Hand-over after my visit to a supplier of fire-brigade equipment, who sells to towns from a catalogue.

Their brigades cannot get near burning electric cars in underground garages and tunnels. They want a tracked firefighting robot with a water cannon: radio-controlled, with a camera, fed by a trailing hose. They expect 120 a year.

**Storage.** It rides on a locker tray: at most 550 mm wide over the tracks, 700 mm long and 420 mm high with the barrel lowered. Four people lift it, so at most 62 kg. The vehicles carry chargers for 48 V lithium packs (54.6 V, 5 A).

**Water.** DN65 hose with a G 2 1/2 coupling, up to 10 bar. At least 15 L/s at 10 bar, as jet or fog. Aim from level to 55 degrees up, and 30 degrees to each side.

**Holding.** Garage floors may not be drilled, and nobody stays to anchor it. It must not slide or tip from its own jet on a smooth wet floor (friction about 0.45). If power or the radio link is lost, the water must shut within 5 s.

**Driving.** 1.5 m/s, turning on the spot. Dry ramps up to 30 degrees without hose drag, and 350 N of hose drag on level dry concrete (friction about 0.7). One hour on a charge, a quarter of it driving.

**Surroundings.** Sealed to IP67. Radiant heat of 8 kW/m2 while it sprays. Water from hydrants brings grit.

**Service.** Brigade workshops must be able to change a track with hand tools, without opening anything that is sealed against water.

We build it in our own machine and sheet-metal shop. We have no die-casting or injection tooling, and only one welder.

**Design reasoning**

**What the jet, the hose and the ramp ask**

The robot weighs 62 × 9.81 = 608 N. A 30 degree ramp asks 608 × sin 30 = 304 N of pull and the hose 350 N. At 10 bar, about 0.85 MPa should reach the barrel, so the water leaves at √(2 × 850,000 / 1,000) = 41 m/s. At 17 L/s it pushes back with about 700 N; I take 730 N. The jet is stronger than the robot is heavy, and that decides most of what follows.

**Holding a jet stronger than the robot**

1. *Throttle by elevation.* Ballast loses: a level full jet with a reserve of 1.25 needs 730 × 1.25 / 0.45 = 2,030 N, or 207 kg. A raised jet presses the robot down, so the elevation sets how far the valve may open. Level on a smooth floor, the tracks hold 0.45 × 608 / 1.25 = 219 N, and I allow 215 N. From 54 degrees up the full 730 N is allowed. The operator may choose a second limit for concrete. On foam or wet tile the robot would slide at either, so a third limit assumes a friction of 0.2 and allows a level jet 95 N of the 0.2 × 608 / 1.25 = 97 N that would hold. The controller starts with the third until the operator chooses another.

2. *The valve sits on the robot.* Throttling at the pump loses, because a lost link could not shut the water. A 42 mm ball valve in the monitor body has a 33 N m quarter-turn actuator. The shut ball should need up to 22 N m; 25 N m would keep only 3 in reserve, which grit in the seats could use up, leaving the water on, so I take 22 × 1.5 = 33 N m. The actuator's own capacitors close it in 3 s without supply or signal. Motor and capacitors are a third larger than at 25 N m; their can is 100 mm long, 10 more than I allow for 25 N m, and fits the bay in the right cover; the 2.5 A that they draw have a 3.15 A fuse. The actuator's size and 1.6 kg are estimates, to be confirmed by its maker. The drive wheels and their discs are hollowed to save the 0.4 kg that it adds. At its peak of 42 N m the stem's 11 mm square bears about 150 MPa in shear, so the stem is of hardened 420 steel.

3. *The monitor lies low, between two covers.* The tilt axis is 267 mm up. On concrete, a level jet of 335 N tips with 335 × 0.267 = 89 N m, and one at −5 degrees with 93 N m, against an estimated 127 N m from the weight. On top of a full-width housing 217 mm high it would stand 79 mm higher and add 26 N m. The battery lies ahead of the middle, where its weight works against the jet.

4. *Steel hull.* A 3 mm tub, 6 mm sides and a 10 mm deck frame in S235 come to about 15 kg. Aluminium would save 10 kg, but also 10 × 9.81 × 0.45 = 44 N of grip.

**Four tracks inside 550 mm**

5. *Four short tracks.* Two long rigid tracks would bridge uneven ground. Four modules rock 10 degrees each way about their drive axles, between rubber pads, and share their pieces.

6. *Motors in line with the axles.* Two tracks take 80 mm each and leave 390 mm of hull. Two gearmotors, each reaching 190 mm inward, fit end to end with 10 mm between them, so no belt or bevel stage is needed.

7. *Torque.* Each 400 W motor with its 12:1 gearhead gives 14 N m. At the track's pitch radius of 69.5 mm that is 201 N, or 806 N for four. Grip on dry concrete ends at 0.7 × 608 = 426 N. At 250 rpm the speed is 1.8 m/s. The 2 N m brakes hold 2 × 12 / 0.0695 = 345 N a track, 1,380 N in all, against less than 600 N of level push from the jet.

8. *Load path.* Two 6004 bearings in a flanged aluminium housing carry each drive wheel, so track tension stays off the gearhead. The track is chloroprene rubber on a nylon ply that takes the pull. Screwed face discs close the wheels' grooves; with them off, the track slides out sideways. The idler's hub has a lip seal round the axle on each side of its bearings, since a seal under the disc would be opened at every track change. The clamp bolt lies outside these seals, and its head ends 73 mm from the hull, within the 80 mm that a track takes.

**Aiming without fighting the water**

9. *Two ball joints in a row.* Two swivel elbows would turn the water through right angles. The 76 mm balls swing 35 degrees each way, which gives pan of ±35 degrees and elevation from −5 to 65. Two pins hold each ball to one axis. At 1 MPa the water pushes a joint apart with at most π × 40² = 5.0 kN, taken over the whole seal groove, so each 10 mm pin bears 2.5 kN, or 32 MPa in shear.

10. *Linear actuators.* Pan has 600 N on at least 30 mm = 18 N m, tilt 800 N on at least 53 mm = 42 N m. I estimate needs of 11 and 18 N m, to be tested. Their screws lock themselves.

11. *Nozzle.* Water leaves through a ring gap of 2.2 mm (410 mm²). A sleeve gathers it into a jet when forward and frees a fog when drawn back 20 mm. An inlet strainer with 1.8 mm slots stops grit that would wedge in the gap.

12. *Pressure.* At the thinnest ring, the inlet's circlip groove, the 1.5 MPa test gives 1.5 × 32.5 / 3.6 = 14 MPa; the castings' rings stay under 10. 6061-T6 yields at about 240 MPa and A356 as cast at about 80, so aluminium is ample against bursting.

**Keeping water and heat out of the electrics**

13. *One lid.* The deck is screwed with 26 M4 screws on a 3 mm foam gasket, squeezed to 2 mm by spacers. Each drive port has O-rings and a lip seal.

14. *Own spray.* Two inserts in the barrel wet the robot. At 5 L/min and 9 K of rise they carry off 5/60 × 4.19 × 9 = 3.1 kW, which is 10 kW/m² over 0.3 m². With a level jet at the third limit they give 5 × √(95 / 215) = 3.3 L/min, which the brief's 8 kW/m² × 0.3 m² = 2.4 kW heats by 10 K.

15. *Supply.* The pack holds 48 V × 15 Ah = 720 Wh. Hose drag for a quarter hour takes 350 × 1.8 / 0.7 × 0.25 = 225 Wh; the converter for electronics and aiming takes at most 24 × 8 / 0.9 = 213 Wh in the hour. Together that is 438 Wh.

16. *Leads.* The monitor's five leads plug into sockets in the deck; those to the barrel hang in loops for pan and tilt. Every lead through the deck has a service loop under it, so the deck can stand 200 mm above the hull while plugged in.

Gearmotors, actuators, servo drives, battery, radios, camera module, bearings and seals are bought.

**How the pieces are made**

- Hull, deck and covers: laser-cut; the tub and the cover tops are then folded. Welding is kept to the hull, its four M8 studs, the cover blocks and the covers. Drive ports are bored after welding, so that heat cannot pull them out of line.
- Axles, axle housings, wheels and most valve and nozzle pieces: turned, many of them then milled or drilled.
- Track arms, scrapers, mast and monitor foot: milled from 6061.
- Monitor body and knuckle: sand cast in A356 round cores, because their waterways widen or bend inside; then machined.
- Tracks and nozzle bumper: pressed in simple two-part moulds.

**Order of assembly**

1. Weld, bore, tap and coat the hull; press in the studs.
2. Screw four drive cartridges in from outside, then add arms, wheels, tracks and face discs.
3. Fit drives, control board, battery and harness.
4. Equip the deck, plug it in on props, and screw it down; add the covers.
5. Build the monitor on the bench, shimming each pair of pins to centre its ball; test it at 1.5 MPa and bolt it on with four nuts.
6. Slide the valve's actuator on its stem, plug in the leads, and fit the nozzle's actuator last.

To tension a track, loosen the clamp bolt through the idler's open middle and turn the jack screw behind the scraper.

**Check against the brief**

- Width: 550 mm nominal, exactly at the limit. Tolerances could add to it, so the tracks must be moulded narrower, and the width measured.
- Length and height: met, at most about 613 of 700 and 362 of 420 mm with the barrel level or lower.
- 62 kg: an estimate exactly at the limit; to be weighed. Any excess must come off the hull's sides. Handles for the four lifters aren't in the model yet.
- 120 a year without die-casting or injection tooling: no piece needs either, but the one welder's hours for ten robots a month must be worked out.
- Hose coupling and charger: met (G 2 1/2; 54.6 V, 5 A).
- Radio control and camera: fitted; the operator's control unit has still to be designed.
- 15 L/s at 10 bar: by calculation 17 L/s from 54 degrees up on smooth floors and from 45 on concrete, where 34 degrees still give 17 × √(650 / 730) = 16 L/s. Both rest on the estimated 0.85 MPa, so they must be measured, and the ring gap widened if they fall short. Missed at 45 degrees and below on smooth floors, and at 20 and below on concrete; a level jet on a smooth floor gives about 9 L/s. Missed at every elevation on foam or wet tile, where the third limit gives 17 × √(95 / 730) = 6 L/s level and 12 L/s at 65 degrees. Question to the buyer: is that enough, since four people could not lift a robot that holds a full level jet?
- Jet and fog: both provided; the patterns are to be tested.
- Aim: met, −5 to 65 degrees and 35 to each side.
- Speed: met, 1.8 m/s against 1.5. Turning on the spot: met; dragging the tracks round takes at most 426 × 204 / 244 = 356 N of the motors' 806 N.
- Ramp: met on dry concrete; it needs friction of 0.58.
- Hose drag: met, 426 N against 350 N.
- One hour: met by calculation.
- No sliding or tipping: met by calculation at friction 0.45. The valve's angles must be set on a test stand. On foam or wet tile the third limit holds by calculation at friction 0.2. That friction is assumed: it must be measured on such floors, and the limit lowered if it is less. With a limit that is too high for the floor, the robot can slide until the valve has shut; how far must be worked out, to keep people clear.
- Shut-off: 3 s of valve travel leave 2 of the 5 s for noticing a lost link. The controller must be set to that; the whole time after a lost link is to be tested.
- IP67: to be tested.
- Heat: to be tested. There is no shield, and no spray once the valve is shut. No spray is aimed at the tracks and the hull's sides: how hot they get, and how long the robot lasts dry, must be calculated before release.
- Track change: met. Hand tools are enough, the hull stays closed, and the idler's hub keeps both its seals when the face disc comes off or the clamp bolt is loosened.

One trade-off remains. The limit always assumes 10 bar, so a weaker pump gives less water than the floor would allow.

Two tests protect people, so the robot cannot be released without them: the valve must shut in 3 s with gritty water, where its actuator has 33 − 22 = 11 N m in reserve, and the friction on foam and wet tile must be measured for the third limit.

design.py (build123d, millimetres) builds the pieces and their assembly, and ends with product, the parts list, where each made piece names the folder of its shop programs. Its other words: bodies: what moves as one, the first standing still; joins: how the copies of a body hold; joints: a tree, each at 0 in the pose drawn; stops: copies that meet at the end of a range; loops: pins that close a linkage; couples: gears, screws, belts and cables; rolls: how it runs on the floor; cables: drawn only; order: each copy with the way it comes from, and how far; show: about six seconds of the product at work; along: threaded on before the wire is fixed; bends: pressed aside as the other moves; carries: the load of its use; yearly: how many are made in a year; spec: the ratings, loads, sizes and flows of such a product; drives: what moves each axis; tools: tool points with their payload. Part 1 of 4:

FILE: design.py
"""Portable four-track firefighting robot with a ball-jointed water monitor. The nose points to -x."""

from functools import cache
from math import asin, atan2, cos, degrees, dist, hypot, pi, radians, sin, sqrt, tan

from build123d import *


PITCH = {3: 0.5, 4: 0.7, 5: 0.8, 6: 1.0, 8: 1.25, 10: 1.5}
CLEAR = {3: 3.4, 4: 4.5, 5: 5.5, 6: 6.6, 8: 9.0}
HEAD = {3: 5.5, 4: 7.0, 5: 8.5, 6: 10.0, 8: 13.0}
SINK = {4: 9.0, 5: 11.2, 6: 13.5, 8: 18.0}
SPOT = {4: 8.0, 5: 10.0, 6: 11.0, 8: 15.0}
SLIP = 0.06  # a side, on pilots between hard-anodised pieces: the two coats take 0.04 of it. Bearing seats, press fits and threads are masked

# ---------------------------------------------------------------- hull, deck and covers
HULL_L, HULL_W, BELLY, DECK_Z = 530, 390, 36, 138
TUB_T, TUB_R, SIDE_T, DECK_T, FRAME_T = 3, 3, 6, 4, 10
INNER_L, INNER_W, FLOOR = HULL_L - 2 * TUB_T, HULL_W - 2 * SIDE_T, BELLY + TUB_T
GASKET_T, GASKET_GAP = 3, 2  # closed-cell EPDM foam, squeezed by a third down to the spacers
DECK_SPACER, BAR_SPACER, DECK_TAP = (4.3, 8), (8.4, 14), 5.5  # bore and outside; the tapped holes are blind
FRAME_Z = DECK_Z - DECK_T - GASKET_GAP - FRAME_T
FRAME_RIM, BAY_R, BEAM_W, BEAM_X = 20, 8, 30, (-22, 176)  # two cross members under the monitor
WELD_BEVEL = 3  # the frame's sealing weld fills this bevel flush from above, and the gasket begins inside it
DECK_PLAY, DECK_SCREW_PITCH = 0.5, 63
DECK_SCREWS = [(k * DECK_SCREW_PITCH, s * (INNER_W - FRAME_RIM) / 2) for s in (-1, 1) for k in range(-4, 5)]
DECK_SCREWS += [(s * (INNER_L - FRAME_RIM) / 2, y) for s in (-1, 1) for y in (-122, -72, 72, 122)]
BAR_L, BAR_T, BAR_BOLT_Y = 150, 12, 60
BAR_BOLTS = [(x, s * BAR_BOLT_Y) for x in BEAM_X for s in (-1, 1)]

COVER_W, COVER_T, COVER_R = 100, 2, 2
COVER_Y, COVER_LOW, COVER_HIGH = (HULL_W - COVER_W) / 2, 177, 217
COVER_LINE = [(-HULL_L / 2, DECK_Z), (-HULL_L / 2, 158), (-245, COVER_LOW), (-65, COVER_LOW), (-45, COVER_HIGH),
              (230, COVER_HIGH), (HULL_L / 2, COVER_LOW), (HULL_L / 2, DECK_Z)]
BLOCK, COVER_SCREW_X = 16, -48
COVER_SCREW_Z = DECK_Z + BLOCK / 2
STOP_AT, POWER_AT, ANTENNA_AT, ANTENNA_L = (131, -148), (183, -148), (218, 177), 114
STOP_D, POWER_D, ANTENNA_D = 22, 19, 6.35  # 22 and 19 mm panel buttons, SMA bulkhead
PANEL_PLAY = 0.4
VALVE_BAY = (99, 207, 171, 152, 4)  # cut out of the right cover, with room to draw the valve's actuator off its stem: from and to in x, end in y, floor, corner

CAMERA_W, CAMERA_H, CAMERA_L, CAMERA_R, CAMERA_X = 106, 42, 42, 9, -262
CAMERA_RIM, CAMERA_FACE_T, CAMERA_EYE, CAMERA_POCKET = 4, 3, 16, (60, 28, 32, 5)
CAMERA_LEAD_D, CAMERA_LEAD_DEEP, CAMERA_SEAL, CAMERA_BOLT, MODULE_BOLT = 6.5, 27, (12.5, 1.5), (37, 32), 21
MODULE_TAP, CAMERA_TAP = 5.5, 10
CAMERA_LEAD = (CAMERA_X + CAMERA_LEAD_DEEP, 0)
CAMERA_BOLTS = [(CAMERA_X + CAMERA_BOLT[1], s * CAMERA_BOLT[0]) for s in (-1, 1)]

# ---------------------------------------------------------------- electrics
BATTERY, BATTERY_X, PAD_T, PAD_GAP = (128, 260, 70), -106, 3, 2  # forward, where its weight works against the jet
BATTERY_TOP = FLOOR + PAD_GAP + BATTERY[2]
STRAP_W, STRAP_T, STRAP_R, STRAP_FOOT, STRAP_TAB, STRAP_PLAY = 40, 3, 3, 22, (30, 22), 1
STRAP_HALF = BATTERY[1] / 2 + STRAP_PLAY + STRAP_T
STRAP_BOLTS = [(x, s * (STRAP_HALF + 13)) for s in (-1, 1) for x in (-11, 11)]
STRAP_WASHER = (4.3, 9, 0.8)  # ISO 7089 M4, over holes that are wide for the bends' tolerance
DRIVE_AT, DRIVE_BOLTS = (82, 143), [(x, y) for x in (-60, 60) for y in (-18, 18)]
CONVERTER_AT, CONVERTER_BOLTS = (-36, 160), [(-42, 0), (42, 0)]
CONTACTOR_AT, CONTACTOR_BOLTS = (12, -70), [(0, -26), (0, 26)]
FUSE_AT, FUSE_BOLTS = (-36, -160), [(-38, 0), (38, 0)]
BOARD_AT, BOARD, BOARD_T, BOARD_RAISE = (97, 0), (110, 150), 1.6, 12  # under the deck's sockets and glands, with its x toward the nose
BOARD_BOLTS = [(x, y) for x in (-50, 50) for y in (-70, 0, 70)]
BOARD_PORTS = {"24 V": (35, -67), "radio": (20, -67), "stop": (1, -67), "right drive": (-19, -67), "video": (17, 67), "contactor": (1, 67), "left drive": (-17, 67),
               "pressure": (-35, 67), "camera": (-46, 20), "pack": (40, -41), "tilt": (40, -22), "nozzle": (40, 2), "pan": (40, 26), "valve": (40, 50)}
RADIO_AT, RADIO_BOLTS = (25, COVER_Y), [(-50, 0), (50, 0)]
GLANDS, GLAND_D, GLAND_SEAL = {"stop": (107, -159), "radio": (100, -135), "video": (92, 135)}, 12, 1
OUTLETS, OUTLET_D = {"tilt": (64, 55), "nozzle": (50, 78), "pressure": (84, 79), "valve": (226, 78), "pan": (226, 52)}, 16  # M12 sockets for the monitor's leads
OUTLET_DEEP, UNDER_DECK = 8, 117
RADIO_LEAD_D, STOP_LEAD_D, STOP_LEAD_Z = 4, 6, (182, 111)  # an M12 gland clamps 3 to 6.5; the stop button's lead runs at these heights over and under its gland
REAR_Z, REAR_PORTS = 109, {"Charge socket": (-152, 16), "Battery gauge": (-120, 16), "Vent": (120, 12)}  # y and thread


def shifted(points, by):
    return [(x + by[0], y + by[1]) for x, y in points]


FLOOR_STUDS = [p for s in (-1, 1) for p in shifted(DRIVE_BOLTS, (DRIVE_AT[0], s * DRIVE_AT[1]))]
FLOOR_STUDS += shifted(CONVERTER_BOLTS, CONVERTER_AT) + shifted(CONTACTOR_BOLTS, CONTACTOR_AT) + shifted(FUSE_BOLTS, FUSE_AT)
STRAP_STUDS = shifted(STRAP_BOLTS, (BATTERY_X, 0))
BOARD_STUDS = shifted(BOARD_BOLTS, BOARD_AT)
DECK_STUDS = [p for s in (-1, 1) for p in shifted(RADIO_BOLTS, (RADIO_AT[0], s * RADIO_AT[1]))]

# ---------------------------------------------------------------- track module: z runs outward from the hull's side, x toward the idler
TRACK_W, TRACK_T, TRACK_OUT, RIB_W, RIB_H = 63, 5, 80, 4, 2
TRACK_MID = TRACK_OUT - TRACK_W / 2
LUGS, LUG_W, LUG_R, LUG_SET, TEETH = 27, 19, 5, 1.5, 18
# A ply of nylon cord in the middle of the band carries the pull, and is the idler's recoil: 550 N stretch it by 1%, and it breaks at 14 kN. The rated pull of 200 N adds 0.9 mm to the ten lugs
# in mesh, which have 1.2 of play. Over the set tension of 150 N, a 13 mm stone in the nip raises each run to 750 N: 50 N m and 85 MPa in the arm, 3.4 kN on the outer 6004, which bears 5.
CORD_T, CORD_W = 1.2, 59
CORD_FINGER = (2, 4)  # width and depth of the marks at each edge, where the mould's fingers hold the ply on the pitch line
WHEEL_R, IDLER_R, AXLE_X, IDLER_RUN = 67, 49, 204, 135
AXLE_Z, IDLER_DROP = WHEEL_R + TRACK_T + RIB_H, WHEEL_R - IDLER_R
SPAN = hypot(IDLER_RUN, IDLER_DROP)
RIM_IN, GROOVE_IN, GROOVE_OUT, RIM_OUT = 25, 38, 59, 78
ROCK = 10

# Axle housing and what it holds: two 6004 bearings, a 20 x 35 x 7 seal, a gearhead with a 35 mm pilot
PORT_D, FLANGE_R, FLANGE_T, FLANGE_FLAT, JOURNAL_R, HOUSING_END, CAP_END = 64, 50, 8, 38, 32.47, 34, 42
FLANGE_BOLTS = [(42 * cos(radians(a)), 42 * sin(radians(a))) for a in (-35, 0, 35, 145, 180, 215)]
MOTOR_BOLTS = [(26 * cos(radians(a)), 26 * sin(radians(a))) for a in (45, 135, 225, 315)]
AXLE_BEARINGS = (-3, 17)
HOUSING_OUT = [(31.3, -SIDE_T), (PORT_D / 2 - 0.03, -5.2), (PORT_D / 2 - 0.03, 0), (FLANGE_R - 0.5, 0), (FLANGE_R, 0.5), (FLANGE_R, FLANGE_T - 0.5),
               (FLANGE_R - 0.5, FLANGE_T), (JOURNAL_R, FLANGE_T), (JOURNAL_R, HOUSING_END - 0.6), (JOURNAL_R - 0.6, HOUSING_END)]
HOUSING_IN = [(18, -SIDE_T), (17.5, -5.5), (17.5, AXLE_BEARINGS[0]), (21, AXLE_BEARINGS[0]), (21, HOUSING_END - 1), (21.5, HOUSING_END)]
HOUSING_SEAL, HOUSING_CLIP = (-4.3, 2.7, 30.5), (21.15, 2.65, 31)  # grooves: from, width, floor radius
# A 67 x 2 O-ring under the flange seals on the hull's powder coat, so that the port's bare, greased bore stays dry; the spigot's O-ring is a second seal behind it.
FLANGE_SEAL = (33.5, 36.2, 1.5)  # the groove's radii and depth
CAP_OUT = [(20.4, 29.1), (20.97, 29.7), (20.97, HOUSING_END), (32, HOUSING_END), (32.4, HOUSING_END + 0.4), (32.4, CAP_END - 0.5), (31.9, CAP_END)]
CAP_IN = [(16, 29.1), (16, CAP_END - 7), (17.5, CAP_END - 7), (17.5, CAP_END - 0.8), (18, CAP_END)]
CAP_SEAL, SCREW_SEAL = (30.5, 2.7, 19.5), (8.2, 0.8)  # a groove; the seat of the O-ring round each motor screw
WEB_IN, HUB_END, HUB_R, DISC_FACE = 50, 70, 17, 75
AXLE_OUT = [(6.4, -30), (6.99, -29.4), (6.99, -3.5), (9.5, -3.5), (10.005, -3), (10.005, 9), (12.2, 9), (12.5, 9.3), (12.5, 16.7), (12.2, 17),
            (10.005, 17), (10.005, 29), (9.99, 30), (9.99, HUB_END - 1.2), (9.3, HUB_END)]
AXLE_KEYS = [(5, 18, -17, 4), (6, 18, 60, 6.5)]  # DIN 6885: width, length, middle, floor from the axis
AXLE_TAP = 18

WHEEL_OUT = [(WHEEL_R - 1, RIM_IN), (WHEEL_R, RIM_IN + 1), (WHEEL_R, GROOVE_OUT - 0.4), (WHEEL_R - 0.4, GROOVE_OUT), (HUB_R - SLIP, GROOVE_OUT),
             (HUB_R - SLIP, HUB_END - 1), (HUB_R - 0.8, HUB_END - 0.2)]
WHEEL_IN = [(58, RIM_IN), (57, RIM_IN + 1), (57, WEB_IN - 3), (54, WEB_IN, 3), (10.6, WEB_IN), (10, WEB_IN + 0.6), (10, HUB_END - 0.2)]
WHEEL_KEYWAY, GAP_R, GAP_FLARE = (6, 12.8), 5.6, 15
WEB_HOLE_D, WEB_HOLE_R = 26, 34  # between the disc's screws, to save weight
DISC_BOLT_R, DISC_BOLTS, DISC_SEAT = 39, 6, 67
DISC_OUT = [(WHEEL_R - 0.5, GROOVE_OUT), (WHEEL_R, GROOVE_OUT + 0.5), (WHEEL_R, RIM_OUT - 1), (WHEEL_R - 1, RIM_OUT)]
DISC_IN = [(HUB_R + 0.6, GROOVE_OUT), (HUB_R, GROOVE_OUT + 0.6), (HUB_R, HUB_END), (CLEAR[8] / 2, HUB_END), (CLEAR[8] / 2, DISC_FACE), (60, DISC_FACE),
           (60, RIM_OUT - 1), (61, RIM_OUT)]
DISC_MOATS, SPOKE_W, WINDOW_R = ((20, 32, 64), (46, 60, 66)), 12, (47.5, 58.5, 4.5)  # radii and floor; radii and corner

# Arm, stop and tensioner
ARM_IN, ARM_T, ARM_R, ARM_BORE, ARM_END, FORK_HALF = 10, 10, 43, 34.5, 153, 18
ARM_OUT = ARM_IN + ARM_T
ARM_KNEE, ARM_SHIM = (67, 52), (65, 85, 1)  # the arm is widest beside the pads' window; a DIN 988 washer takes its thrust before the circlip
BUSH_OUT = [(39, FLANGE_T + 0.05), (39, ARM_IN), (ARM_BORE + 0.045, ARM_IN), (ARM_BORE + 0.045, ARM_OUT - 0.5), (ARM_BORE - 0.4, ARM_OUT + 0.1)]
BUSH_IN = [(33.2, FLANGE_T + 0.05), (32.65, FLANGE_T + 0.6), (32.65, ARM_OUT + 0.1)]
POST_X, POST_R, POST_FOOT, POST_SEAT, PAD_WINDOW, PAD_L = 60, 7, (9, 8.5), 13, (17, 58, 4.5), 23
POST_OUT = [(POST_FOOT[0] - 0.3, 0), (POST_FOOT[0], 0.3), POST_FOOT, (POST_R, POST_FOOT[1]), (POST_R, ARM_OUT - 1.3), (POST_R - 0.6, ARM_OUT - 0.5)]
POST_IN = [(CLEAR[6] / 2, 0), (CLEAR[6] / 2, POST_SEAT), (5.25, POST_SEAT), (5.25, ARM_OUT - 0.5)]
JACK_WINDOW, JACK_L, FORK_ROOT, FORK_W = (72, 113, 22, 4.5), 20, 120, 10
T_NUT = (15, 6, 6)  # DIN 508 M8 for a 10 mm slot: length and width, height of the head and of the neck
# The idler's hub is shut by a 20 x 30 x 5 lip seal inboard and a 15 x 32 x 7 one outboard, so that disc and clamp bolt close nothing. Its bearings are pressed in with retaining compound
IDLER_BEARINGS, IDLER_FACE, IDLER_SEAT, IDLER_WEB, IDLER_SEAL, HUB_SEAL, IDLER_HUB, IDLER_KEY_R = (37, 46), 72, 67.5, 30, (10, 15, 5), (7.5, 16, 7), (18, 63.5), 9
STUB_OUT = [(14.7, ARM_OUT), (15, ARM_OUT + 0.3), (15, 27.7), (14.7, 28), (IDLER_SEAL[0], 28), (IDLER_SEAL[0], IDLER_BEARINGS[0] - 1.5), (9.3, IDLER_BEARINGS[0]),
            (7.495, IDLER_BEARINGS[0]), (7.495, IDLER_HUB[1]), (7, IDLER_HUB[1] + 0.5)]
STUB_CLIP, STUB_BORE = (IDLER_BEARINGS[1] + 9.05, 1.1, 7.15), 8.2
IDLER_OUT = [(IDLER_R - 1, RIM_IN), (IDLER_R, RIM_IN + 1), (IDLER_R, GROOVE_IN - 0.5), (IDLER_R - 0.5, GROOVE_IN), (41.5, GROOVE_IN), (41.5, GROOVE_OUT - 0.4), (41.1, GROOVE_OUT),
             (IDLER_HUB[0] - SLIP, GROOVE_OUT), (IDLER_HUB[0] - SLIP, IDLER_HUB[1] - 0.6), (IDLER_HUB[0] - 0.6, IDLER_HUB[1])]
IDLER_IN = [(42, RIM_IN), (41, RIM_IN + 1), (41, IDLER_WEB - 2), (39, IDLER_WEB, 2), (IDLER_SEAL[1] + 0.4, IDLER_WEB), (IDLER_SEAL[1], IDLER_WEB + 0.6), (IDLER_SEAL[1], IDLER_WEB + IDLER_SEAL[2]),
            (13.5, IDLER_WEB + IDLER_SEAL[2]), (13.5, IDLER_BEARINGS[0]), (15.99, IDLER_BEARINGS[0]), (15.99, IDLER_HUB[1] - 0.5), (16.4, IDLER_HUB[1])]
IDLER_DISC_OUT = [(IDLER_R - 0.5, GROOVE_OUT), (IDLER_R, GROOVE_OUT + 0.5), (IDLER_R, RIM_OUT - 1), (IDLER_R - 1, RIM_OUT)]
IDLER_DISC_IN = [(IDLER_HUB[0] + 0.6, GROOVE_OUT), (IDLER_HUB[0], GROOVE_OUT + 0.6), (IDLER_HUB[0], IDLER_HUB[1] + 0.5), (IDLER_KEY_R, IDLER_HUB[1] + 0.5), (IDLER_KEY_R, IDLER_FACE), (41, IDLER_FACE), (43, IDLER_FACE + 2, 2), (43, RIM_OUT - 1), (44, RIM_OUT)]
IDLER_HOLE_D, IDLER_HOLE_R, IDLER_HOLES, IDLER_BOLT_R, IDLER_BOLTS, IDLER_TAP = 9, 32, 8, 22, 4, 10
SCRAPER_X, SCRAPER_HALF, SCRAPER_H, SCRAPER_GAP = (62, 92), 43, 42, 2
KEY_RELIEF = (74, 35, 8.5)  # floor, half width, corner: a 4 mm hexagon key in the jack screw swings 65 degrees in it
SCRAPER_BOLTS = [(69, -36), (69, 36)]
WEAR_MARKS = (8, 1.5, 10)  # two round marks in the tread: diameter, depth, offset

# ---------------------------------------------------------------- monitor: z runs with the water, y up, x to the robot's left
PAN_X, PAN_Z, NECK_L, NECK_ANGLE, ELEVATION, SWING = 32, 235, 64, 30, 34, 35
BALL_R, WAY_R, BALL_FRONT, BALL_BACK, SOCKET_R, LIP = 38, 21, 31.3, -15, 38.2, -13  # both ball joints
BALL_SEAL = (8.4, 4.8, 40)  # for a greased 72 x 4 O-ring, squeezed 12 to 17%; at the actuators' ends it stays over 2 mm inside the ball's rim
PIN_FACE, PIN_SEAT, PIN_SPOT, PIN_HEAD, PIN_THREAD, PIN_R, BUSH_D, BUSH_FLOOR, THRUST_T = 50, 49, 18.5, (16, 4), (12, 1), 4.98, 12, 28, 1


def on_ball(radius, z):
    return sqrt(radius ** 2 - z ** 2), z


BALL = [on_ball(BALL_R, BALL_BACK), (*on_ball(BALL_R, BALL_FRONT), BALL_R)]
SOCKET = [(42, LIP), (SOCKET_R, -6), (SOCKET_R, 0), (*on_ball(SOCKET_R, 17), SOCKET_R)]
# Each pin bears 2.5 kN at 1 MPa. Its head is drawn tight on a pack of shims in a spot face, and its ground tip stands 0.05 off a thrust washer, which takes the jet's 660 N along the pins.
# Each pack is chosen at assembly, from 0.2 to 0.8 in steps of 0.05, so that the ball is centred in its socket and has 0.05 to 0.15 of end play.
PIN_SHIM = (12, 18, 0.5)  # DIN 988: bore, outside and the pack's nominal thickness
SPOT_FLOOR = PIN_SEAT - PIN_SHIM[2]
PIN_TIP, PIN_TOP = BUSH_FLOOR + THRUST_T + 0.05, PIN_SEAT + PIN_HEAD[1]
PIN_OUT = [(4.4, PIN_TIP), (PIN_R, PIN_TIP + 0.8), (PIN_R, 38.4), (5.3, 38.4), (6, 39.1), (6, PIN_SEAT), (PIN_HEAD[0] / 2, PIN_SEAT), (PIN_HEAD[0] / 2, PIN_TOP - 0.8), (PIN_HEAD[0] / 2 - 0.8, PIN_TOP)]
PIN_RELIEF, KEY_SOCKET = (PIN_SEAT - 2, 2, 5.3), (6, 4)  # hexagon socket: across flats, depth

BODY_R, BODY_END, VALVE_Z, VALVE_R, SEAT_BACK, CAVITY_R = 45, -168, -106, 34, 31, 35
INLET_THREAD = (74, 1.5)
BODY_NECK_R = 25  # left as cast, the neck behind the pan ball clears the knuckle's lip at full swing
BODY_SKIN = [(BODY_R - 1, BODY_END), (BODY_R, BODY_END + 1), (BODY_R, -53, 4), (41.5, -50, 3), (41, -42.5, 4), (BODY_NECK_R, -39.5, 4), (BODY_NECK_R, -28.5, 5)]  # corners with radii
BODY_IN = [(37.6, BODY_END), (INLET_THREAD[0] / 2, BODY_END + 0.6), (INLET_THREAD[0] / 2, -152), (36.2, -152), (36.2, -148), (CAVITY_R, -145), (CAVITY_R, VALVE_Z + SEAT_BACK),
           (WAY_R, VALVE_Z + SEAT_BACK), (WAY_R, BALL_FRONT)]
TOP_PAD, FOOT_PAD, PAD_DRAFT, CAST_FILLET = (-117, 62, 34, 51), (-94, 70, 30, 55), 3, 2  # middle, length, width, face
PLATE_BOLTS, FOOT_BOLTS, PLATE_TAP, FOOT_TAP = (-97, -132), (-68, -116), 9, 13
BOSS_D, BOSS_FACE, BOSS_RECESS = 29, 52, (16, 4)  # on the left, with a plugged test port
# The valve's stem leaves on the right, and ends in an 11 mm square. Shut at 1 MPa, the ball takes 22 N m at most. An ISO 5211 F04 flange is screwed to the actuator from the valve's side,
# and then to two lugs of the body, beside the actuator's case; its bore centres the body's spigot and the actuator's
F04_PILOT, F04_BOLT_R, F04_T, F04_R, F04_SEAT = (30, 3), 21, 10, 28, (9, 5.5)  # the pilot's diameter and length; the counterbore for a screw's head
F04_BOLTS = [(F04_BOLT_R * cos(radians(a)), F04_BOLT_R * sin(radians(a))) for a in (45, 135, 225, 315)]
VALVE_PAD_D, VALVE_LUG_D, VALVE_LUG_RUN, VALVE_TAP, VALVE_FACE = 40, 14, 40, 11.5, BOSS_FACE + F04_T
VALVE_LUGS = [(0, s * VALVE_LUG_RUN) for s in (-1, 1)]
STEM_D, STEM_COLLAR, STEM_CLIP, STEM_SQUARE = 16, (26, 45), (48.6, 1.3, 13.6), (11, VALVE_FACE + 1, VALVE_FACE + 12)
STEM_LEAD_D, STEM_LEAD_ANGLE = 17.5, 30  # a cone at the bore's mouth, wider than the stem's O-ring, leads it in
VALVE_OUT = [on_ball(VALVE_R, -26), (*on_ball(VALVE_R, 26), VALVE_R)]
VALVE_SLOT = (10, 27)  # width, floor
SEAT_PLAY, SEAT_SEAL = 0.15, (32, 2)  # an O-ring in a step of each seat presses it on the ball: radius, room
SEAT_OUT = [(SEAT_SEAL[0], SEAT_PLAY - SEAT_BACK), (SEAT_SEAL[0], SEAT_SEAL[1] - SEAT_BACK), (CAVITY_R - SEAT_PLAY, SEAT_SEAL[1] - SEAT_BACK), (CAVITY_R - SEAT_PLAY, -19.5)]
SEAT_IN = [(WAY_R, SEAT_PLAY - SEAT_BACK), (WAY_R, -27.5), on_ball(VALVE_R - 0.02, -25.5), (*on_ball(VALVE_R - 0.02, -19.5), VALVE_R - 0.02)]
STEM_R, STEM_COLLAR_R = STEM_D / 2 - 0.03, STEM_COLLAR[0] / 2 - 0.1
STEM_OUT = [(STEM_R - 0.6, VALVE_SLOT[1] + 0.3), (STEM_R, VALVE_SLOT[1] + 1), (STEM_R, STEM_COLLAR[1] + 0.05), (STEM_COLLAR_R - 0.3, STEM_COLLAR[1] + 0.05), (STEM_COLLAR_R, STEM_COLLAR[1] + 0.35),
            (STEM_COLLAR_R, STEM_CLIP[0] - 0.1), (7, STEM_CLIP[0] - 0.1), (7, STEM_SQUARE[2] - 1), (6, STEM_SQUARE[2])]
STEM_SEAL, STEM_TANG = (38, 2.7, 6.4), (VALVE_SLOT[0] - 0.1, 34.5)
G_THREAD = (75.18, 2.309)  # G 2 1/2, for a DN65 hose coupling
INLET_END, INLET_NOSE = -254, VALVE_Z - SEAT_BACK
INLET_OUT = [(35.8, INLET_END), (G_THREAD[0] / 2, INLET_END + 1.8), (G_THREAD[0] / 2, -233), (40, -233), (41, -232), (41, BODY_END - 0.5), (40.5, BODY_END),
             (INLET_THREAD[0] / 2, BODY_END), (INLET_THREAD[0] / 2, -154), (36, -153), (CAVITY_R - 0.04, -153), (CAVITY_R - 0.04, INLET_NOSE - 0.8), (CAVITY_R - 0.6, INLET_NOSE)]
# A cone strainer lies on a step behind a circlip. Its slots are narrower than the nozzle's gap and the sprayers' orifices, and have ten times the gap's area
STRAINER_SEAT, STRAINER_R, STRAINER_CLIP = INLET_END + 7, 31, (INLET_END + 3.85, 2.15, 32.5)
STRAINER_CONE, STRAINER_SLOTS = (28, 7, 82, 0.8), (1.8, 3, 25)  # radii, length and wall; width, pitch and count
INLET_IN = [(STRAINER_R + 0.6, INLET_END), (STRAINER_R, INLET_END + 1), (STRAINER_R, STRAINER_SEAT), (29, STRAINER_SEAT), (29, -215), (WAY_R, -170), (WAY_R, INLET_NOSE)]
INLET_GROOVES = [(-237, 4, 35.9), (BODY_END, 3, 35.9), (-142.5, 3.4, 33)]
INLET_FLUTES = (8, 16, 38.5, -180)  # flutes, which take a hook spanner: count, width, floor, end
NAME_PLATE = (-97, 54, 25, 62, 0.5)  # middle, length, from and to in degrees, thickness

BAND_R, BAND_FRONT, BULB_R, BULB_SET, CHAMBER_R = 47, 17, 46, 7, 40.5
NECK_WAY = [(26, 35), (26, 42), (WAY_R, 70)]  # flared, so that the pan ball's rim leaves the way open at full swing
MAST_PAD = [(-28, -8, 4), (0, -12, 20), (28, -8, 4), (28, 8, 4), (0, 12, 20), (-28, 8, 4)]  # in x and z
MAST_BOLTS, MAST_TAP, PLUG_AT, PLUG_FACE = (-20, 20), 9.5, (6, 23), 46
PIN_BOSS_D, PLUG_BOSS, PLUG_THREAD = 24, (16, PLUG_FACE, 34), (8, 1)  # the boss: diameter, face, root

BARREL_END, BARREL_BORE, EAR_FILLET = 139.8, 26, 12
EAR_LINE = [(-62, 3), (-34, 3), (-11, LIP), (11, LIP), (34, 3), (62, 3)]
# The nozzle sits on a stepped spigot against the barrel's shoulder. Four dog-point screws, drawn tight in jig-drilled holes, clock it and take the 3 kN that would blow it off
NOZZLE_REAR, SPIGOT_R, SPIGOT_STEP, SPIGOT_SEAL, COUPLING_R = 116, (35, 32), 129, (134.5, 2.7, 30.45), 43
DOGS, DOG_Z, DOG_FLOOR, DOG_WAYS = {6: (4, 3), 8: (5.5, 4)}, 123, 31.3, [(1, 0, 0), (-1, 0, 0), (0, 1, 0), (0, -1, 0)]  # ISO 4028: the point's diameter and length
BARREL_SKIN = [(47, LIP), (PIN_FACE, -5, 20), (PIN_FACE, 30, 40), (38, 64, 30), (38, NOZZLE_REAR), (SPIGOT_R[0] - SLIP, NOZZLE_REAR), (SPIGOT_R[0] - SLIP, SPIGOT_STEP - 0.6),
               (SPIGOT_R[0] - 0.7, SPIGOT_STEP), (SPIGOT_R[1] - SLIP, SPIGOT_STEP), (SPIGOT_R[1] - SLIP, BARREL_END - 1), (SPIGOT_R[1] - 0.7, BARREL_END)]
BARREL_RINGS = [(14, 3, PIN_FACE - 1.2), (70, 3, 37)]  # turned grooves round the ball's housing and the neck: from, width, floor radius
BARREL_IN = [*SOCKET, (33, 19), (BARREL_BORE, 42), (BARREL_BORE, BARREL_END)]
SENSOR_ANGLE, SENSOR_Z, SENSOR_FLAT, SENSOR_SPOT, SENSOR_THREAD = 160, 92, 36.5, 20, (10, 1)  # the pressure transmitter's port, ISO 9974 M10 x 1
# Two sprayers lie flush in the barrel and run with the jet. The lower one wets the camera, the deck over the battery and the hull's front; the upper one's water falls on the actuators, their
# leads and the covers. Throttled to 0.25 MPa they give 5 L/min, which carries off 10 kW/m2 from the robot's 0.3 m2 with a rise of 9 K
SPRAY_ANGLES, SPRAY_Z, SPRAY_FACE, SPRAY_L, SPRAY_THREAD = (270, 120), 80, 37.5, 9, (10, 1)
EYE_ANGLE, EYE_SPACER, EYE_W, EYE_R, EYE_PIN, EYE_THREAD, EYE_SPOT = 10, 4, 11.6, 7, 8, 11, 14  # for ISO 7379 shoulder screws
EYE_TAP, EYE_Z, EYE_FLAT = EYE_THREAD + 1.5, (26, 237), (48, 52)  # the nozzle actuator's two pins and their seats, on the barrel and on the sleeve
VANE_Z, VANE_R, THROAT_R, RING_Z, RING_WEB, RING_BORE, NOZZLE_END = (140, 165), 28, 25, (188, 208), 197, 64, 242
TIP_THREAD = (62, 1.5)  # the tip screws on the nozzle body and clamps the red ring's web
NOZZLE_OUT = [(COUPLING_R - 1.5, NOZZLE_REAR), (COUPLING_R, NOZZLE_REAR + 1.5), (COUPLING_R, 160), (35, 168), (35, RING_Z[0]), (RING_BORE / 2 - SLIP, RING_Z[0]), (RING_BORE / 2 - SLIP, 217),
              (TIP_THREAD[0] / 2, 218), (TIP_THREAD[0] / 2, NOZZLE_END - 1), (TIP_THREAD[0] / 2 - 1, NOZZLE_END)]
NOZZLE_IN = [(SPIGOT_R[0] + 0.6, NOZZLE_REAR), (SPIGOT_R[0], NOZZLE_REAR + 1), (SPIGOT_R[0], SPIGOT_STEP + 0.5), (SPIGOT_R[1] + 0.8, SPIGOT_STEP + 0.5), (SPIGOT_R[1], SPIGOT_STEP + 2.5),
             (SPIGOT_R[1], VANE_Z[0]), (VANE_R + 0.5, VANE_Z[0]), (VANE_R, VANE_Z[0] + 0.5), (VANE_R, VANE_Z[1]), (THROAT_R, VANE_Z[1]), (THROAT_R, NOZZLE_END)]
NOZZLE_GROOVES = [(212, 2.7, 30.45), (218, 3, 29.8)]  # the tip's O-ring and thread relief
RING_DOG = ((RING_Z[0] + RING_WEB) / 2, 29.3, 6)  # a dog-point screw in a short slot clocks the red ring: place, floor, length
SLIDE_R, TIP_R, TIP_END = 40, 39.7, 279
TIP_OUT = [(TIP_R - 0.7, RING_WEB), (TIP_R, RING_WEB + 1), (TIP_R, TIP_END - 0.6), (TIP_R - 0.4, TIP_END)]
TIP_IN = [(RING_BORE / 2 + 0.6, RING_WEB), (RING_BORE / 2, RING_WEB + 1.5), (RING_BORE / 2, 219), (TIP_THREAD[0] / 2, 220), (TIP_THREAD[0] / 2, NOZZLE_END + 1),
          (THROAT_R, NOZZLE_END + 1), (THROAT_R, 268), (38.5, TIP_END)]
TIP_RELIEF, TIP_SEAL, TIP_HOLE = (NOZZLE_END - 3, 4, 31.4), (258, 4, 37.35), (5, 4, 213)  # for a pin spanner: diameter, depth, place
# The sleeve rides 0.3 clear of the tip on two PTFE guide rings, one on the tip and one in its own tail, with one O-ring, squeezed 12%, as a wiper. The rings span 57 mm or more,
# and the actuator acts 58 mm off the axis: it would jam at a friction of 0.49, and PTFE has 0.1
GUIDE_W, GUIDE_T, GUIDE_PLAY, GUIDE_GAP = 6, 2, 0.06, 5  # the gap in degrees
TIP_GUIDE, SLEEVE_GUIDE = (270.5, GUIDE_W + 0.2, SLIDE_R - GUIDE_PLAY - GUIDE_T), (219.5, GUIDE_W + 0.2, TIP_R + GUIDE_PLAY + GUIDE_T)
NOZZLE_FLUTES = (8, 16, 40.5)  # count, width, floor
VANE_OUT = [(VANE_R - 0.3, VANE_Z[0]), (VANE_R + 0.04, VANE_Z[0] + 0.3), (VANE_R + 0.04, VANE_Z[1] - 0.8), (VANE_R - 0.6, VANE_Z[1])]
VANES, VANE_T, VANE_WINDOW = 3, 3, (9, THROAT_R, 4.5)
BAFFLE_Z = (262, 277)
ROD_OUT = [(4.1, 148), (5, 148.9), (5, VANE_Z[1]), (6, VANE_Z[1]), (6, BAFFLE_Z[0]), (4, BAFFLE_Z[0]), (4, BAFFLE_Z[1] + 7.2), (3.2, BAFFLE_Z[1] + 8)]
ROD_RELIEF = (VANE_Z[1] - 2.5, 2.5, 4)
BAFFLE_OUT = [(6.5, BAFFLE_Z[0]), (12, 264), (29, 274.1), (29, BAFFLE_Z[1] - 0.5), (28.5, BAFFLE_Z[1])]
BAFFLE_IN = [(4.5, BAFFLE_Z[0]), (4.05, BAFFLE_Z[0] + 0.45), (4.05, BAFFLE_Z[1])]
# The water leaves through a ring gap of 2.2 mm (410 mm2) between tip and baffle, as a sheet at 51 degrees to the axis.
# Forward, as drawn, the sleeve turns it into a jet; drawn back, it frees a fog of 100 degrees.
SLEEVE_Z, SLEEVE_R, TAIL_R, COLLAR_R, SLEEVE_TRAVEL, BUMPER_Z = (218, 301), 46, 44, 53, 20, (245, 268, 290)
COLLAR_Z = RING_Z[1] + SLEEVE_TRAVEL + 1
SLEEVE_OUT = [(TAIL_R - 0.5, SLEEVE_Z[0]), (TAIL_R, SLEEVE_Z[0] + 0.5), (TAIL_R, COLLAR_Z), (COLLAR_R - 1, COLLAR_Z), (COLLAR_R, COLLAR_Z + 1), (COLLAR_R, BUMPER_Z[0]),
              (SLEEVE_R, BUMPER_Z[0]), (SLEEVE_R, SLEEVE_Z[1] - 2), (SLEEVE_R - 2, SLEEVE_Z[1], 2)]
SLEEVE_IN = [(SLIDE_R + 0.3, SLEEVE_Z[0]), (SLIDE_R, SLEEVE_Z[0] + 0.3), (SLIDE_R, SLEEVE_Z[1] - 2.5), (SLIDE_R + 1, SLEEVE_Z[1])]
BUMPER_OUT = [(54, BUMPER_Z[0]), (58.5, 263), (59.5, BUMPER_Z[1]), (57.5, 276), (48.5, BUMPER_Z[2])]
BUMPER_RIBS, BUMPER_RIB_W, BUMPER_RIB = 28, 6.5, [(53, 246), (62, 262), (62.5, BUMPER_Z[1]), (53, BUMPER_Z[1])]
TILT_X, TILT_ANCHOR, MAST_EYE = 20, (55, 201), (88, 15)  # the tilt actuator's plane, and its pins in y and z: on the red ring, and on the mast
RING_R, RING_RECESS, RING_DRAIN = 47, TAIL_R + 0.5, (3, 42)
# The ring is wide enough, and its lug tall enough, to take a stock actuator by its rear eye, clear of the nozzle
LUG_X, LUG_TOP, LUG_FILLET, LUG_CROWN = (TILT_X - 19, TILT_X - 6), TILT_ANCHOR[0] + EYE_R, 4.5, EYE_R

MAST_T, MAST_FOOT, MAST_COLUMN, MAST_ARM, MAST_BOSS = 20, (-27, 27, 8), (TILT_X - 24, TILT_X - 6), (85, 96, 47, 7), 8  # the arm: underside, top, tip, front
MAST_POCKET = (PIN_HEAD[0] + 0.5, PIN_TOP - PIN_FACE + 0.5)  # the upper pan pin's head is the mast's pilot
PAN_LEVER, PAN_POST_Z, PLATE_T, PAN_POST_R, KEY_HOLE = 38, -148, 5, 13, 7
PAN_POST_OUT = [(PAN_POST_R - 0.5, TOP_PAD[3] + PLATE_T), (PAN_POST_R, TOP_PAD[3] + PLATE_T + 0.5), (PAN_POST_R, MAST_ARM[1] - 1), (PAN_POST_R - 1, MAST_ARM[1])]
PAN_POST_TAP = 14
FOOT_W, FOOT_Z, FOOT_SEAT, FOOT_BAR_TAP, FOOT_EDGE = 30, DECK_Z + BAR_T, 161, 15, 3
FOOT_LINE = [(-45, FOOT_Z), (192, FOOT_Z), (192, 172, 6), (176, PAN_Z - FOOT_PAD[3], 6), (84, PAN_Z - FOOT_PAD[3], 6), (74, 174, 8), (12, 174, 8), (5, 193, 4), (-13, 197, 4),
             (-27, 169, 10), (-45, 160, 5)]  # the horn's rear corner clears the as-cast knuckle at full swing
FOOT_WINDOW = (42, 162, 64, 11)

FLOW = Plane((PAN_X, 0, PAN_Z), x_dir=(0, -1, 0), z_dir=(-1, 0, 0))
NECK = Rot(-NECK_ANGLE, 0, 0)
TILT_AT = (FLOW.location * NECK * Pos(0, 0, NECK_L)).position
AIM = Plane(TILT_AT, x_dir=(0, -1, 0), z_dir=(-cos(radians(ELEVATION)), 0, sin(radians(ELEVATION))))
TILT_RANGE = [NECK_ANGLE - SWING - ELEVATION, NECK_ANGLE + SWING - ELEVATION]
PAN_EYE_Y, EYE_RADIAL = MAST_ARM[1] + 6, EYE_FLAT[1] + 6
PAN_PINS = [FLOW.from_local_coords((PAN_LEVER, PAN_EYE_Y, z)) for z in (PAN_POST_Z, 0)]
TILT_PINS = [AIM.from_local_coords((TILT_X, *TILT_ANCHOR)), FLOW.from_local_coords((TILT_X, *MAST_EYE))]
PAN_L, TILT_L, NOZZLE_L = -PAN_POST_Z, (TILT_PINS[1] - TILT_PINS[0]).length, EYE_Z[1] - EYE_Z[0]
TILT_CLOSED = 167  # pin to pin, for a stroke of 80
PAN_STROKE, TILT_STROKE, NOZZLE_STROKE = (-21.8, 22.2), (TILT_CLOSED - TILT_L, TILT_CLOSED + 80 - TILT_L), (-SLEEVE_TRAVEL, 0)


# ================================================================ sketch and feature helpers
def outline(points):
    """A face through the points. A third number is the radius of the arc that leads to that point, counter-clockwise if positive."""
    edges = []
    for a, b in zip(points[-1:] + points, points):
        chord = dist(a[:2], b[:2])
        if chord > 1e-6 and len(b) == 2:
            edges.append(Edge.make_line(a[:2], b))
        elif chord > 1e-6:
            bulge = (abs(b[2]) - sqrt(max(b[2] ** 2 - chord ** 2 / 4, 0))) / chord * (1 if b[2] > 0 else -1)
            crown = ((a[0] + b[0]) / 2 + bulge * (b[1] - a[1]), (a[1] + b[1]) / 2 - bulge * (b[0] - a[0]))
            edges.append(Edge.make_three_point_arc(a[:2], crown, b[:2]))
    face = Face(Wire(edges))
    return face if face.normal_at().Z > 0 else -face


def turn_at(a, b, c):
    """The angle through which a line from a over b to c turns left, in radians."""
    return (atan2(c[1] - b[1], c[0] - b[0]) - atan2(b[1] - a[1], b[0] - a[0]) + pi) % (2 * pi) - pi


def filleted(corners):
    """Points for outline() from corners whose third number is a fillet radius."""
    points = []
    for a, b, c in zip(corners[-1:] + corners, corners, corners[1:] + corners[:1]):
        if len(b) == 2:
            points.append(b)
            continue
        turn = turn_at(a, b, c)
        back = b[2] * tan(abs(turn) / 2)
        ends = [tuple(b[i] + (p[i] - b[i]) * back / dist(p[:2], b[:2]) for i in (0, 1)) for p in (a, c)]
        points += [ends[0], (*ends[1], b[2] if turn > 0 else -b[2])]
    return points


def backward(points):
    arcs = [p[2:] for p in points[1:]] + [()]
    return [(*p[:2], *(-r for r in arc)) for p, arc in zip(points, arcs)][::-1]


def lifted(points, dz):
    return [(p[0], p[1] + dz, *p[2:]) for p in points]


def half_section(outside, inside=None):
    """Half of a round piece, from its outer and inner lines of (radius, z)."""
    return Plane.XZ * outline(outside + backward(inside or [(0, outside[0][1]), (0, outside[-1][1])]))


def band(r0, r1, z0, z1):
    return half_section([(r1, z0), (r1, z1)], [(r0, z0), (r0, z1)])


def sheet_side(line, side, thickness, radius):
    """A folded sheet's face that lies side (0 or thickness) to the right of the line, with its bend radii."""
    corners = []
    for k, b in enumerate(line):
        a, c = line[max(k - 1, 0)], line[min(k + 1, len(line) - 1)]
        turn = turn_at(a, b, c) if 0 < k < len(line) - 1 else 0
        way = (atan2(b[1] - a[1], b[0] - a[0]) if k else atan2(c[1] - b[1], c[0] - b[0])) + turn / 2 - pi / 2
        at = (b[0] + side * cos(way) / cos(turn / 2), b[1] + side * sin(way) / cos(turn / 2))
        corners.append((*at, radius + (side if turn > 0 else thickness - side)) if turn else at)
    return filleted(corners)


def folded(line, thickness, radius):
    """The section of a folded sheet that lies to the right of the line."""
    return outline(sheet_side(line, 0, thickness, radius) + backward(sheet_side(line, thickness, thickness, radius)))


def slab(x0, x1, y0, y1, radius=0):
    return outline(filleted([(x, y, radius) if radius else (x, y) for x, y in ((x0, y0), (x1, y0), (x1, y1), (x0, y1))]))


def hexagon(across):
    return outline([(across / sqrt(3) * cos(k * pi / 3), across / sqrt(3) * sin(k * pi / 3)) for k in range(6)])


def polar(radius, count, start=0):
    return [(radius * cos(radians(start) + 2 * pi * k / count), radius * sin(radians(start) + 2 * pi * k / count)) for k in range(count)]


def window(inner, outer, corner, spoke, count):
    """The opening between two of count spokes, centred on +x."""
    half, side = pi / count, spoke / 2 + corner
    out, inn = half - asin(side / (outer - corner)), half - asin(side / (inner + corner))
    edge = lambda r, a: (r * cos(a) + corner * sin(half), r * sin(a) - corner * cos(half))
    flank = [(2 * r * cos(a) - edge(r, a)[0], 2 * r * sin(a) - edge(r, a)[1]) for r, a in ((outer - corner, out), (inner + corner, inn))]
    upper = [(outer * cos(out), outer * sin(out)), (*flank[0], corner), flank[1], (inner * cos(inn), inner * sin(inn), corner)]
    lower = backward([(p[0], -p[1], *(-r for r in p[2:])) for p in upper])
    return outline([(*upper[0], outer), *upper[1:], (*lower[0], -inner), *lower[1:]])


def facing(at, way):
    return Location(Plane(at, z_dir=way))


def at_height(points, z):
    return Locations(*[(x, y, z) for x, y in points])


def drill_depth(d, depth):
    return depth + 2 * PITCH[d]


def hole(d, depth, bore=None, sink=None):
    """A hole down from each location, with a counterbore (diameter, depth) or a 90 degree countersink."""
    mouth = [(d / 2, -bore[1]), (bore[0] / 2, -bore[1]), (bore[0] / 2, 0)] if bore else [(d / 2, (d - sink) / 2), (sink / 2, 0)] if sink else [(d / 2, 0)]
    add(Solid.revolve(half_section([(d / 2, -depth), *mouth]), 360, Axis.Z), mode=Mode.SUBTRACT)


def tapped(d, depth):
    """A blind tapped hole down from each location, with the drill's run-on and point."""
    core, deep = (d - PITCH[d]) / 2, drill_depth(d, depth)
    line = [(0, -deep - core / tan(radians(70))), (core, -deep), (core, -depth), (d / 2, -depth), (d / 2, 0)]
    add(Solid.revolve(half_section(line), 360, Axis.Z), mode=Mode.SUBTRACT)


def groove(start, width, floor, mouth=None):
    revolve(band(*sorted((floor, mouth or floor + 5)), start, start + width), Axis.Z, mode=Mode.SUBTRACT)


def key_socket(across, depth, top):
    extrude(Pos(0, 0, top) * hexagon(across), -depth, mode=Mode.SUBTRACT)


def broached_socket(top):
    """The socket for a hexagon key, with the drilled room for the broach's chips."""
    key_socket(*KEY_SOCKET, top)
    revolve(band(0, KEY_SOCKET[0] / 2, top - KEY_SOCKET[1] - 1.5, top), Axis.Z, mode=Mode.SUBTRACT)


def turned(outside, inside=None, grooves=()):
    with BuildPart() as piece:
        revolve(half_section(outside, inside), Axis.Z)
        for size in grooves:
            groove(*size)
    return piece.part


# ================================================================ hull, deck and covers
TUB_LINE = [(HULL_L / 2, DECK_Z), (HULL_L / 2, BELLY), (-HULL_L / 2, BELLY), (-HULL_L / 2, DECK_Z)]
POST_DROP, POST_RUN = POST_X * IDLER_DROP / SPAN, POST_X * IDLER_RUN / SPAN
SIDE_PORTS = [(s * AXLE_X, AXLE_Z) for s in (-1, 1)]
SIDE_TAPS = [p for port in SIDE_PORTS for p in shifted(FLANGE_BOLTS, port)] + [(s * (AXLE_X - POST_RUN), AXLE_Z - POST_DROP) for s in (-1, 1)]


def make_hull_tub():
    with BuildPart() as tub:
        extrude(Plane.XZ * folded(TUB_LINE, TUB_T, TUB_R), INNER_W / 2, both=True)
        for studs, d in ((FLOOR_STUDS + STRAP_STUDS, 4), (BOARD_STUDS, 3)):
            with at_height(studs, FLOOR):
                hole(d, TUB_T)
        for y, d in REAR_PORTS.values():
            with Locations(facing((HULL_L / 2, y, REAR_Z), (1, 0, 0))):
                hole(d + PANEL_PLAY, TUB_T)
    return tub.part


def side_outline():
    return outline(sheet_side(TUB_LINE, 0, TUB_T, TUB_R))


def make_hull_side():
    with BuildPart() as side:
        extrude(side_outline(), SIDE_T)
        with at_height(SIDE_PORTS, SIDE_T):
            hole(PORT_D, SIDE_T, sink=PORT_D + 1.2)
        with at_height(SIDE_TAPS, SIDE_T):
            hole(6, SIDE_T)
    return side.part

def bays():
    edges = [FRAME_RIM - INNER_L / 2, *(x + s * BEAM_W / 2 for x in BEAM_X for s in (-1, 1)), INNER_L / 2 - FRAME_RIM]
    return [slab(x0, x1, FRAME_RIM - INNER_W / 2, INNER_W / 2 - FRAME_RIM, BAY_R) for x0, x1 in zip(edges[::2], edges[1::2])]


def deck_outline(play=DECK_PLAY):
    return slab(play - INNER_L / 2, INNER_L / 2 - play, play - INNER_W / 2, INNER_W / 2 - play, 3)


def frame_outline():
    return slab(-INNER_L / 2, INNER_L / 2, -INNER_W / 2, INNER_W / 2)


def make_deck_frame():
    with BuildPart() as frame:
        extrude(frame_outline(), FRAME_T)
        chamfer(frame.edges().group_by(Axis.Z)[-1], WELD_BEVEL)
        extrude(bays(), FRAME_T, mode=Mode.SUBTRACT)
        with at_height(DECK_SCREWS, FRAME_T):
            tapped(4, DECK_TAP)
        with at_height(BAR_BOLTS, FRAME_T):
            hole(8, FRAME_T)
    return frame.part


def make_deck_gasket():
    with BuildPart() as gasket:
        extrude(deck_outline(WELD_BEVEL), GASKET_T)
        extrude(bays(), GASKET_T, mode=Mode.SUBTRACT)
        for points, (_, d) in ((DECK_SCREWS, DECK_SPACER), (BAR_BOLTS, BAR_SPACER)):
            with at_height(points, GASKET_T):
                hole(0.96 * d, GASKET_T)  # it grips the spacers
    return gasket.part


def make_deck():
    with BuildPart() as deck:
        extrude(deck_outline(), DECK_T)
        with at_height(DECK_SCREWS, DECK_T):
            hole(CLEAR[4], DECK_T, sink=SINK[4])
        for points, d in ((BAR_BOLTS, CLEAR[8]), (CAMERA_BOLTS, CLEAR[4]), ([CAMERA_LEAD], CAMERA_LEAD_D), (DECK_STUDS, 4),
                          (GLANDS.values(), GLAND_D + PANEL_PLAY), (OUTLETS.values(), OUTLET_D + PANEL_PLAY)):
            with at_height(points, DECK_T):
                hole(d, DECK_T)
    return deck.part


def make_cover_block():
    with BuildPart() as block:
        extrude(slab(-BLOCK / 2, BLOCK / 2, -BLOCK / 2, BLOCK / 2), -BLOCK)
        hole(4, BLOCK)
    return block.part


def cover_holes(side):
    """Holes in the top of the left (-1) or right (1) cover, from its own middle: x, y and diameter."""
    buttons = [(*STOP_AT, STOP_D), (*POWER_AT, POWER_D)] if side < 0 else []
    return [(x, y - side * COVER_Y, d + PANEL_PLAY) for x, y, d in (*buttons, (ANTENNA_AT[0], side * ANTENNA_AT[1], ANTENNA_D))]


def cover_bays(side):
    """What is cut out of the top of the left (-1) or right (1) cover, from its own middle."""
    front, rear, end, _, corner = VALVE_BAY
    return [slab(front, rear, -COVER_W, end - COVER_Y, corner)] if side > 0 else []


def cover_top(side):
    with BuildPart() as top:
        extrude(Plane.XZ * folded(COVER_LINE, COVER_T, COVER_R), COVER_W / 2 - COVER_T, both=True)
        for bay in cover_bays(side):
            extrude(bay, COVER_HIGH, mode=Mode.SUBTRACT)
        with Locations(*[facing((s * HULL_L / 2, 0, COVER_SCREW_Z), (s, 0, 0)) for s in (-1, 1)]):
            hole(CLEAR[4], COVER_T)
        for x, y, d in cover_holes(side):
            with Locations((x, y, COVER_HIGH)):
                hole(d, COVER_T)
    return top.part


def make_left_cover_top():
    return cover_top(-1)


def make_right_cover_top():
    return cover_top(1)


def make_cover_cheek():
    with BuildPart() as cheek:
        extrude(outline(sheet_side(COVER_LINE, 0, COVER_T, COVER_R)), COVER_T)
        with Locations((COVER_SCREW_X, COVER_SCREW_Z, COVER_T)):
            hole(CLEAR[4], COVER_T)
    return cheek.part


def make_notched_cheek():
    """The right cover's inner cheek."""
    (front, rear, _, floor, corner), plain = VALVE_BAY, make_cover_cheek()
    with BuildPart() as cheek:
        add(plain)
        extrude(slab(front, rear, floor, COVER_HIGH + 2 * corner, corner), COVER_T, mode=Mode.SUBTRACT)
    return cheek.part


def camera_outline(inset=0):
    return slab(inset - CAMERA_W / 2, CAMERA_W / 2 - inset, inset - CAMERA_H / 2, CAMERA_H / 2 - inset, CAMERA_R - inset)


def camera_pocket():
    wide, high, _, corner = CAMERA_POCKET
    return slab(-wide / 2, wide / 2, -high / 2, high / 2, corner)


def make_camera_housing():
    with BuildPart() as housing:
        extrude(camera_outline(), -CAMERA_L)
        extrude(camera_outline(CAMERA_RIM), -CAMERA_FACE_T, mode=Mode.SUBTRACT)
        extrude(camera_pocket(), -CAMERA_POCKET[2], mode=Mode.SUBTRACT)
        with at_height([(-MODULE_BOLT, 0), (MODULE_BOLT, 0)], -CAMERA_POCKET[2]):
            tapped(4, MODULE_TAP)
        with Locations(*[facing((s * CAMERA_BOLT[0], -CAMERA_H / 2, -CAMERA_BOLT[1]), (0, -1, 0)) for s in (-1, 1)]):
            tapped(4, CAMERA_TAP)
        with Locations(facing((0, -CAMERA_H / 2, -CAMERA_LEAD_DEEP), (0, -1, 0))):
            hole(CAMERA_LEAD_D, CAMERA_H / 2, bore=CAMERA_SEAL)
    return housing.part


def make_camera_face():
    with BuildPart() as face:
        extrude(camera_outline(CAMERA_RIM + 0.2), -CAMERA_FACE_T)
        hole(CAMERA_EYE, CAMERA_FACE_T)
    return face.part


STRAP_DROP = BATTERY_TOP - FLOOR
STRAP_LINE = [(-STRAP_HALF - STRAP_FOOT, -STRAP_DROP), (-STRAP_HALF, -STRAP_DROP), (-STRAP_HALF, 0), (STRAP_HALF, 0), (STRAP_HALF, -STRAP_DROP), (STRAP_HALF + STRAP_FOOT, -STRAP_DROP)]
TAB_HALF = BATTERY[0] / 2 + STRAP_PLAY + STRAP_T
TAB_LINE = [(-TAB_HALF, -STRAP_TAB[1]), (-TAB_HALF, 0), (TAB_HALF, 0), (TAB_HALF, -STRAP_TAB[1])]


def make_battery_strap():
    with BuildPart() as strap:
        extrude(Plane.YZ * folded(STRAP_LINE, STRAP_T, STRAP_R), STRAP_W / 2, both=True)
        extrude(Plane.XZ * folded(TAB_LINE, STRAP_T, STRAP_R), STRAP_TAB[0] / 2, both=True)
        with at_height(STRAP_BOLTS, -STRAP_DROP):
            hole(CLEAR[5], STRAP_T)
    return strap.part


def make_battery_pad():
    with BuildPart() as pad:
        extrude(slab(5 - BATTERY[0] / 2, BATTERY[0] / 2 - 5, 5 - BATTERY[1] / 2, BATTERY[1] / 2 - 5, 8), PAD_T)
    return pad.part


def make_control_board():
    with BuildPart() as board:
        extrude(slab(-BOARD[0] / 2, BOARD[0] / 2, -BOARD[1] / 2, BOARD[1] / 2), BOARD_T)
        with at_height(BOARD_BOLTS, BOARD_T):
            hole(3.2, BOARD_T)
    return board.part


# ================================================================ track module
def flange_outline():
    return slab(-FLANGE_R - 1, FLANGE_R + 1, -FLANGE_FLAT, FLANGE_FLAT)


def make_axle_housing():
    with BuildPart() as housing:
        revolve(half_section(HOUSING_OUT, HOUSING_IN), Axis.Z)
        groove(*HOUSING_SEAL)
        groove(*HOUSING_CLIP)
        revolve(band(*FLANGE_SEAL[:2], 0, FLANGE_SEAL[2]), Axis.Z, mode=Mode.SUBTRACT)
        extrude(flange_outline(), HOUSING_END + 1, both=True, mode=Mode.INTERSECT)
        with at_height(FLANGE_BOLTS, FLANGE_T):
            hole(CLEAR[6], FLANGE_T, sink=SINK[6])
        with at_height(MOTOR_BOLTS, HOUSING_END):
            hole(CLEAR[5], HOUSING_END + SIDE_T)
    return housing.part


def make_seal_cap():
    with BuildPart() as cap:
        revolve(half_section(CAP_OUT, CAP_IN), Axis.Z)
        groove(*CAP_SEAL)
        with Locations(*[facing((x, y, HOUSING_END), (0, 0, -1)) for x, y in MOTOR_BOLTS]):
            hole(CLEAR[5], CAP_END - HOUSING_END, bore=SCREW_SEAL)
    return cap.part


def key_outline(width, length):
    end = (length - width) / 2
    return outline([(width / 2, -end, width / 2), (width / 2, end), (-width / 2, end, width / 2), (-width / 2, -end)])


def make_axle():
    with BuildPart() as axle:
        revolve(half_section(AXLE_OUT), Axis.Z)
        for width, length, middle, floor in AXLE_KEYS:
            extrude(Plane.YZ.offset(floor) * (Pos(0, middle) * key_outline(width, length)), width, mode=Mode.SUBTRACT)
        with Locations((0, 0, HUB_END)):
            tapped(8, AXLE_TAP)
    return axle.part


def tooth_gap():
    """The seat for one lug of the track, on +x."""
    middle, flare = WHEEL_R - LUG_SET, radians(GAP_FLARE)
    x, y = middle - GAP_R * sin(flare), GAP_R * cos(flare)
    return outline([(x, -y, GAP_R), (x + 12, -y - 12 * tan(flare)), (x + 12, y + 12 * tan(flare)), (x, y)])
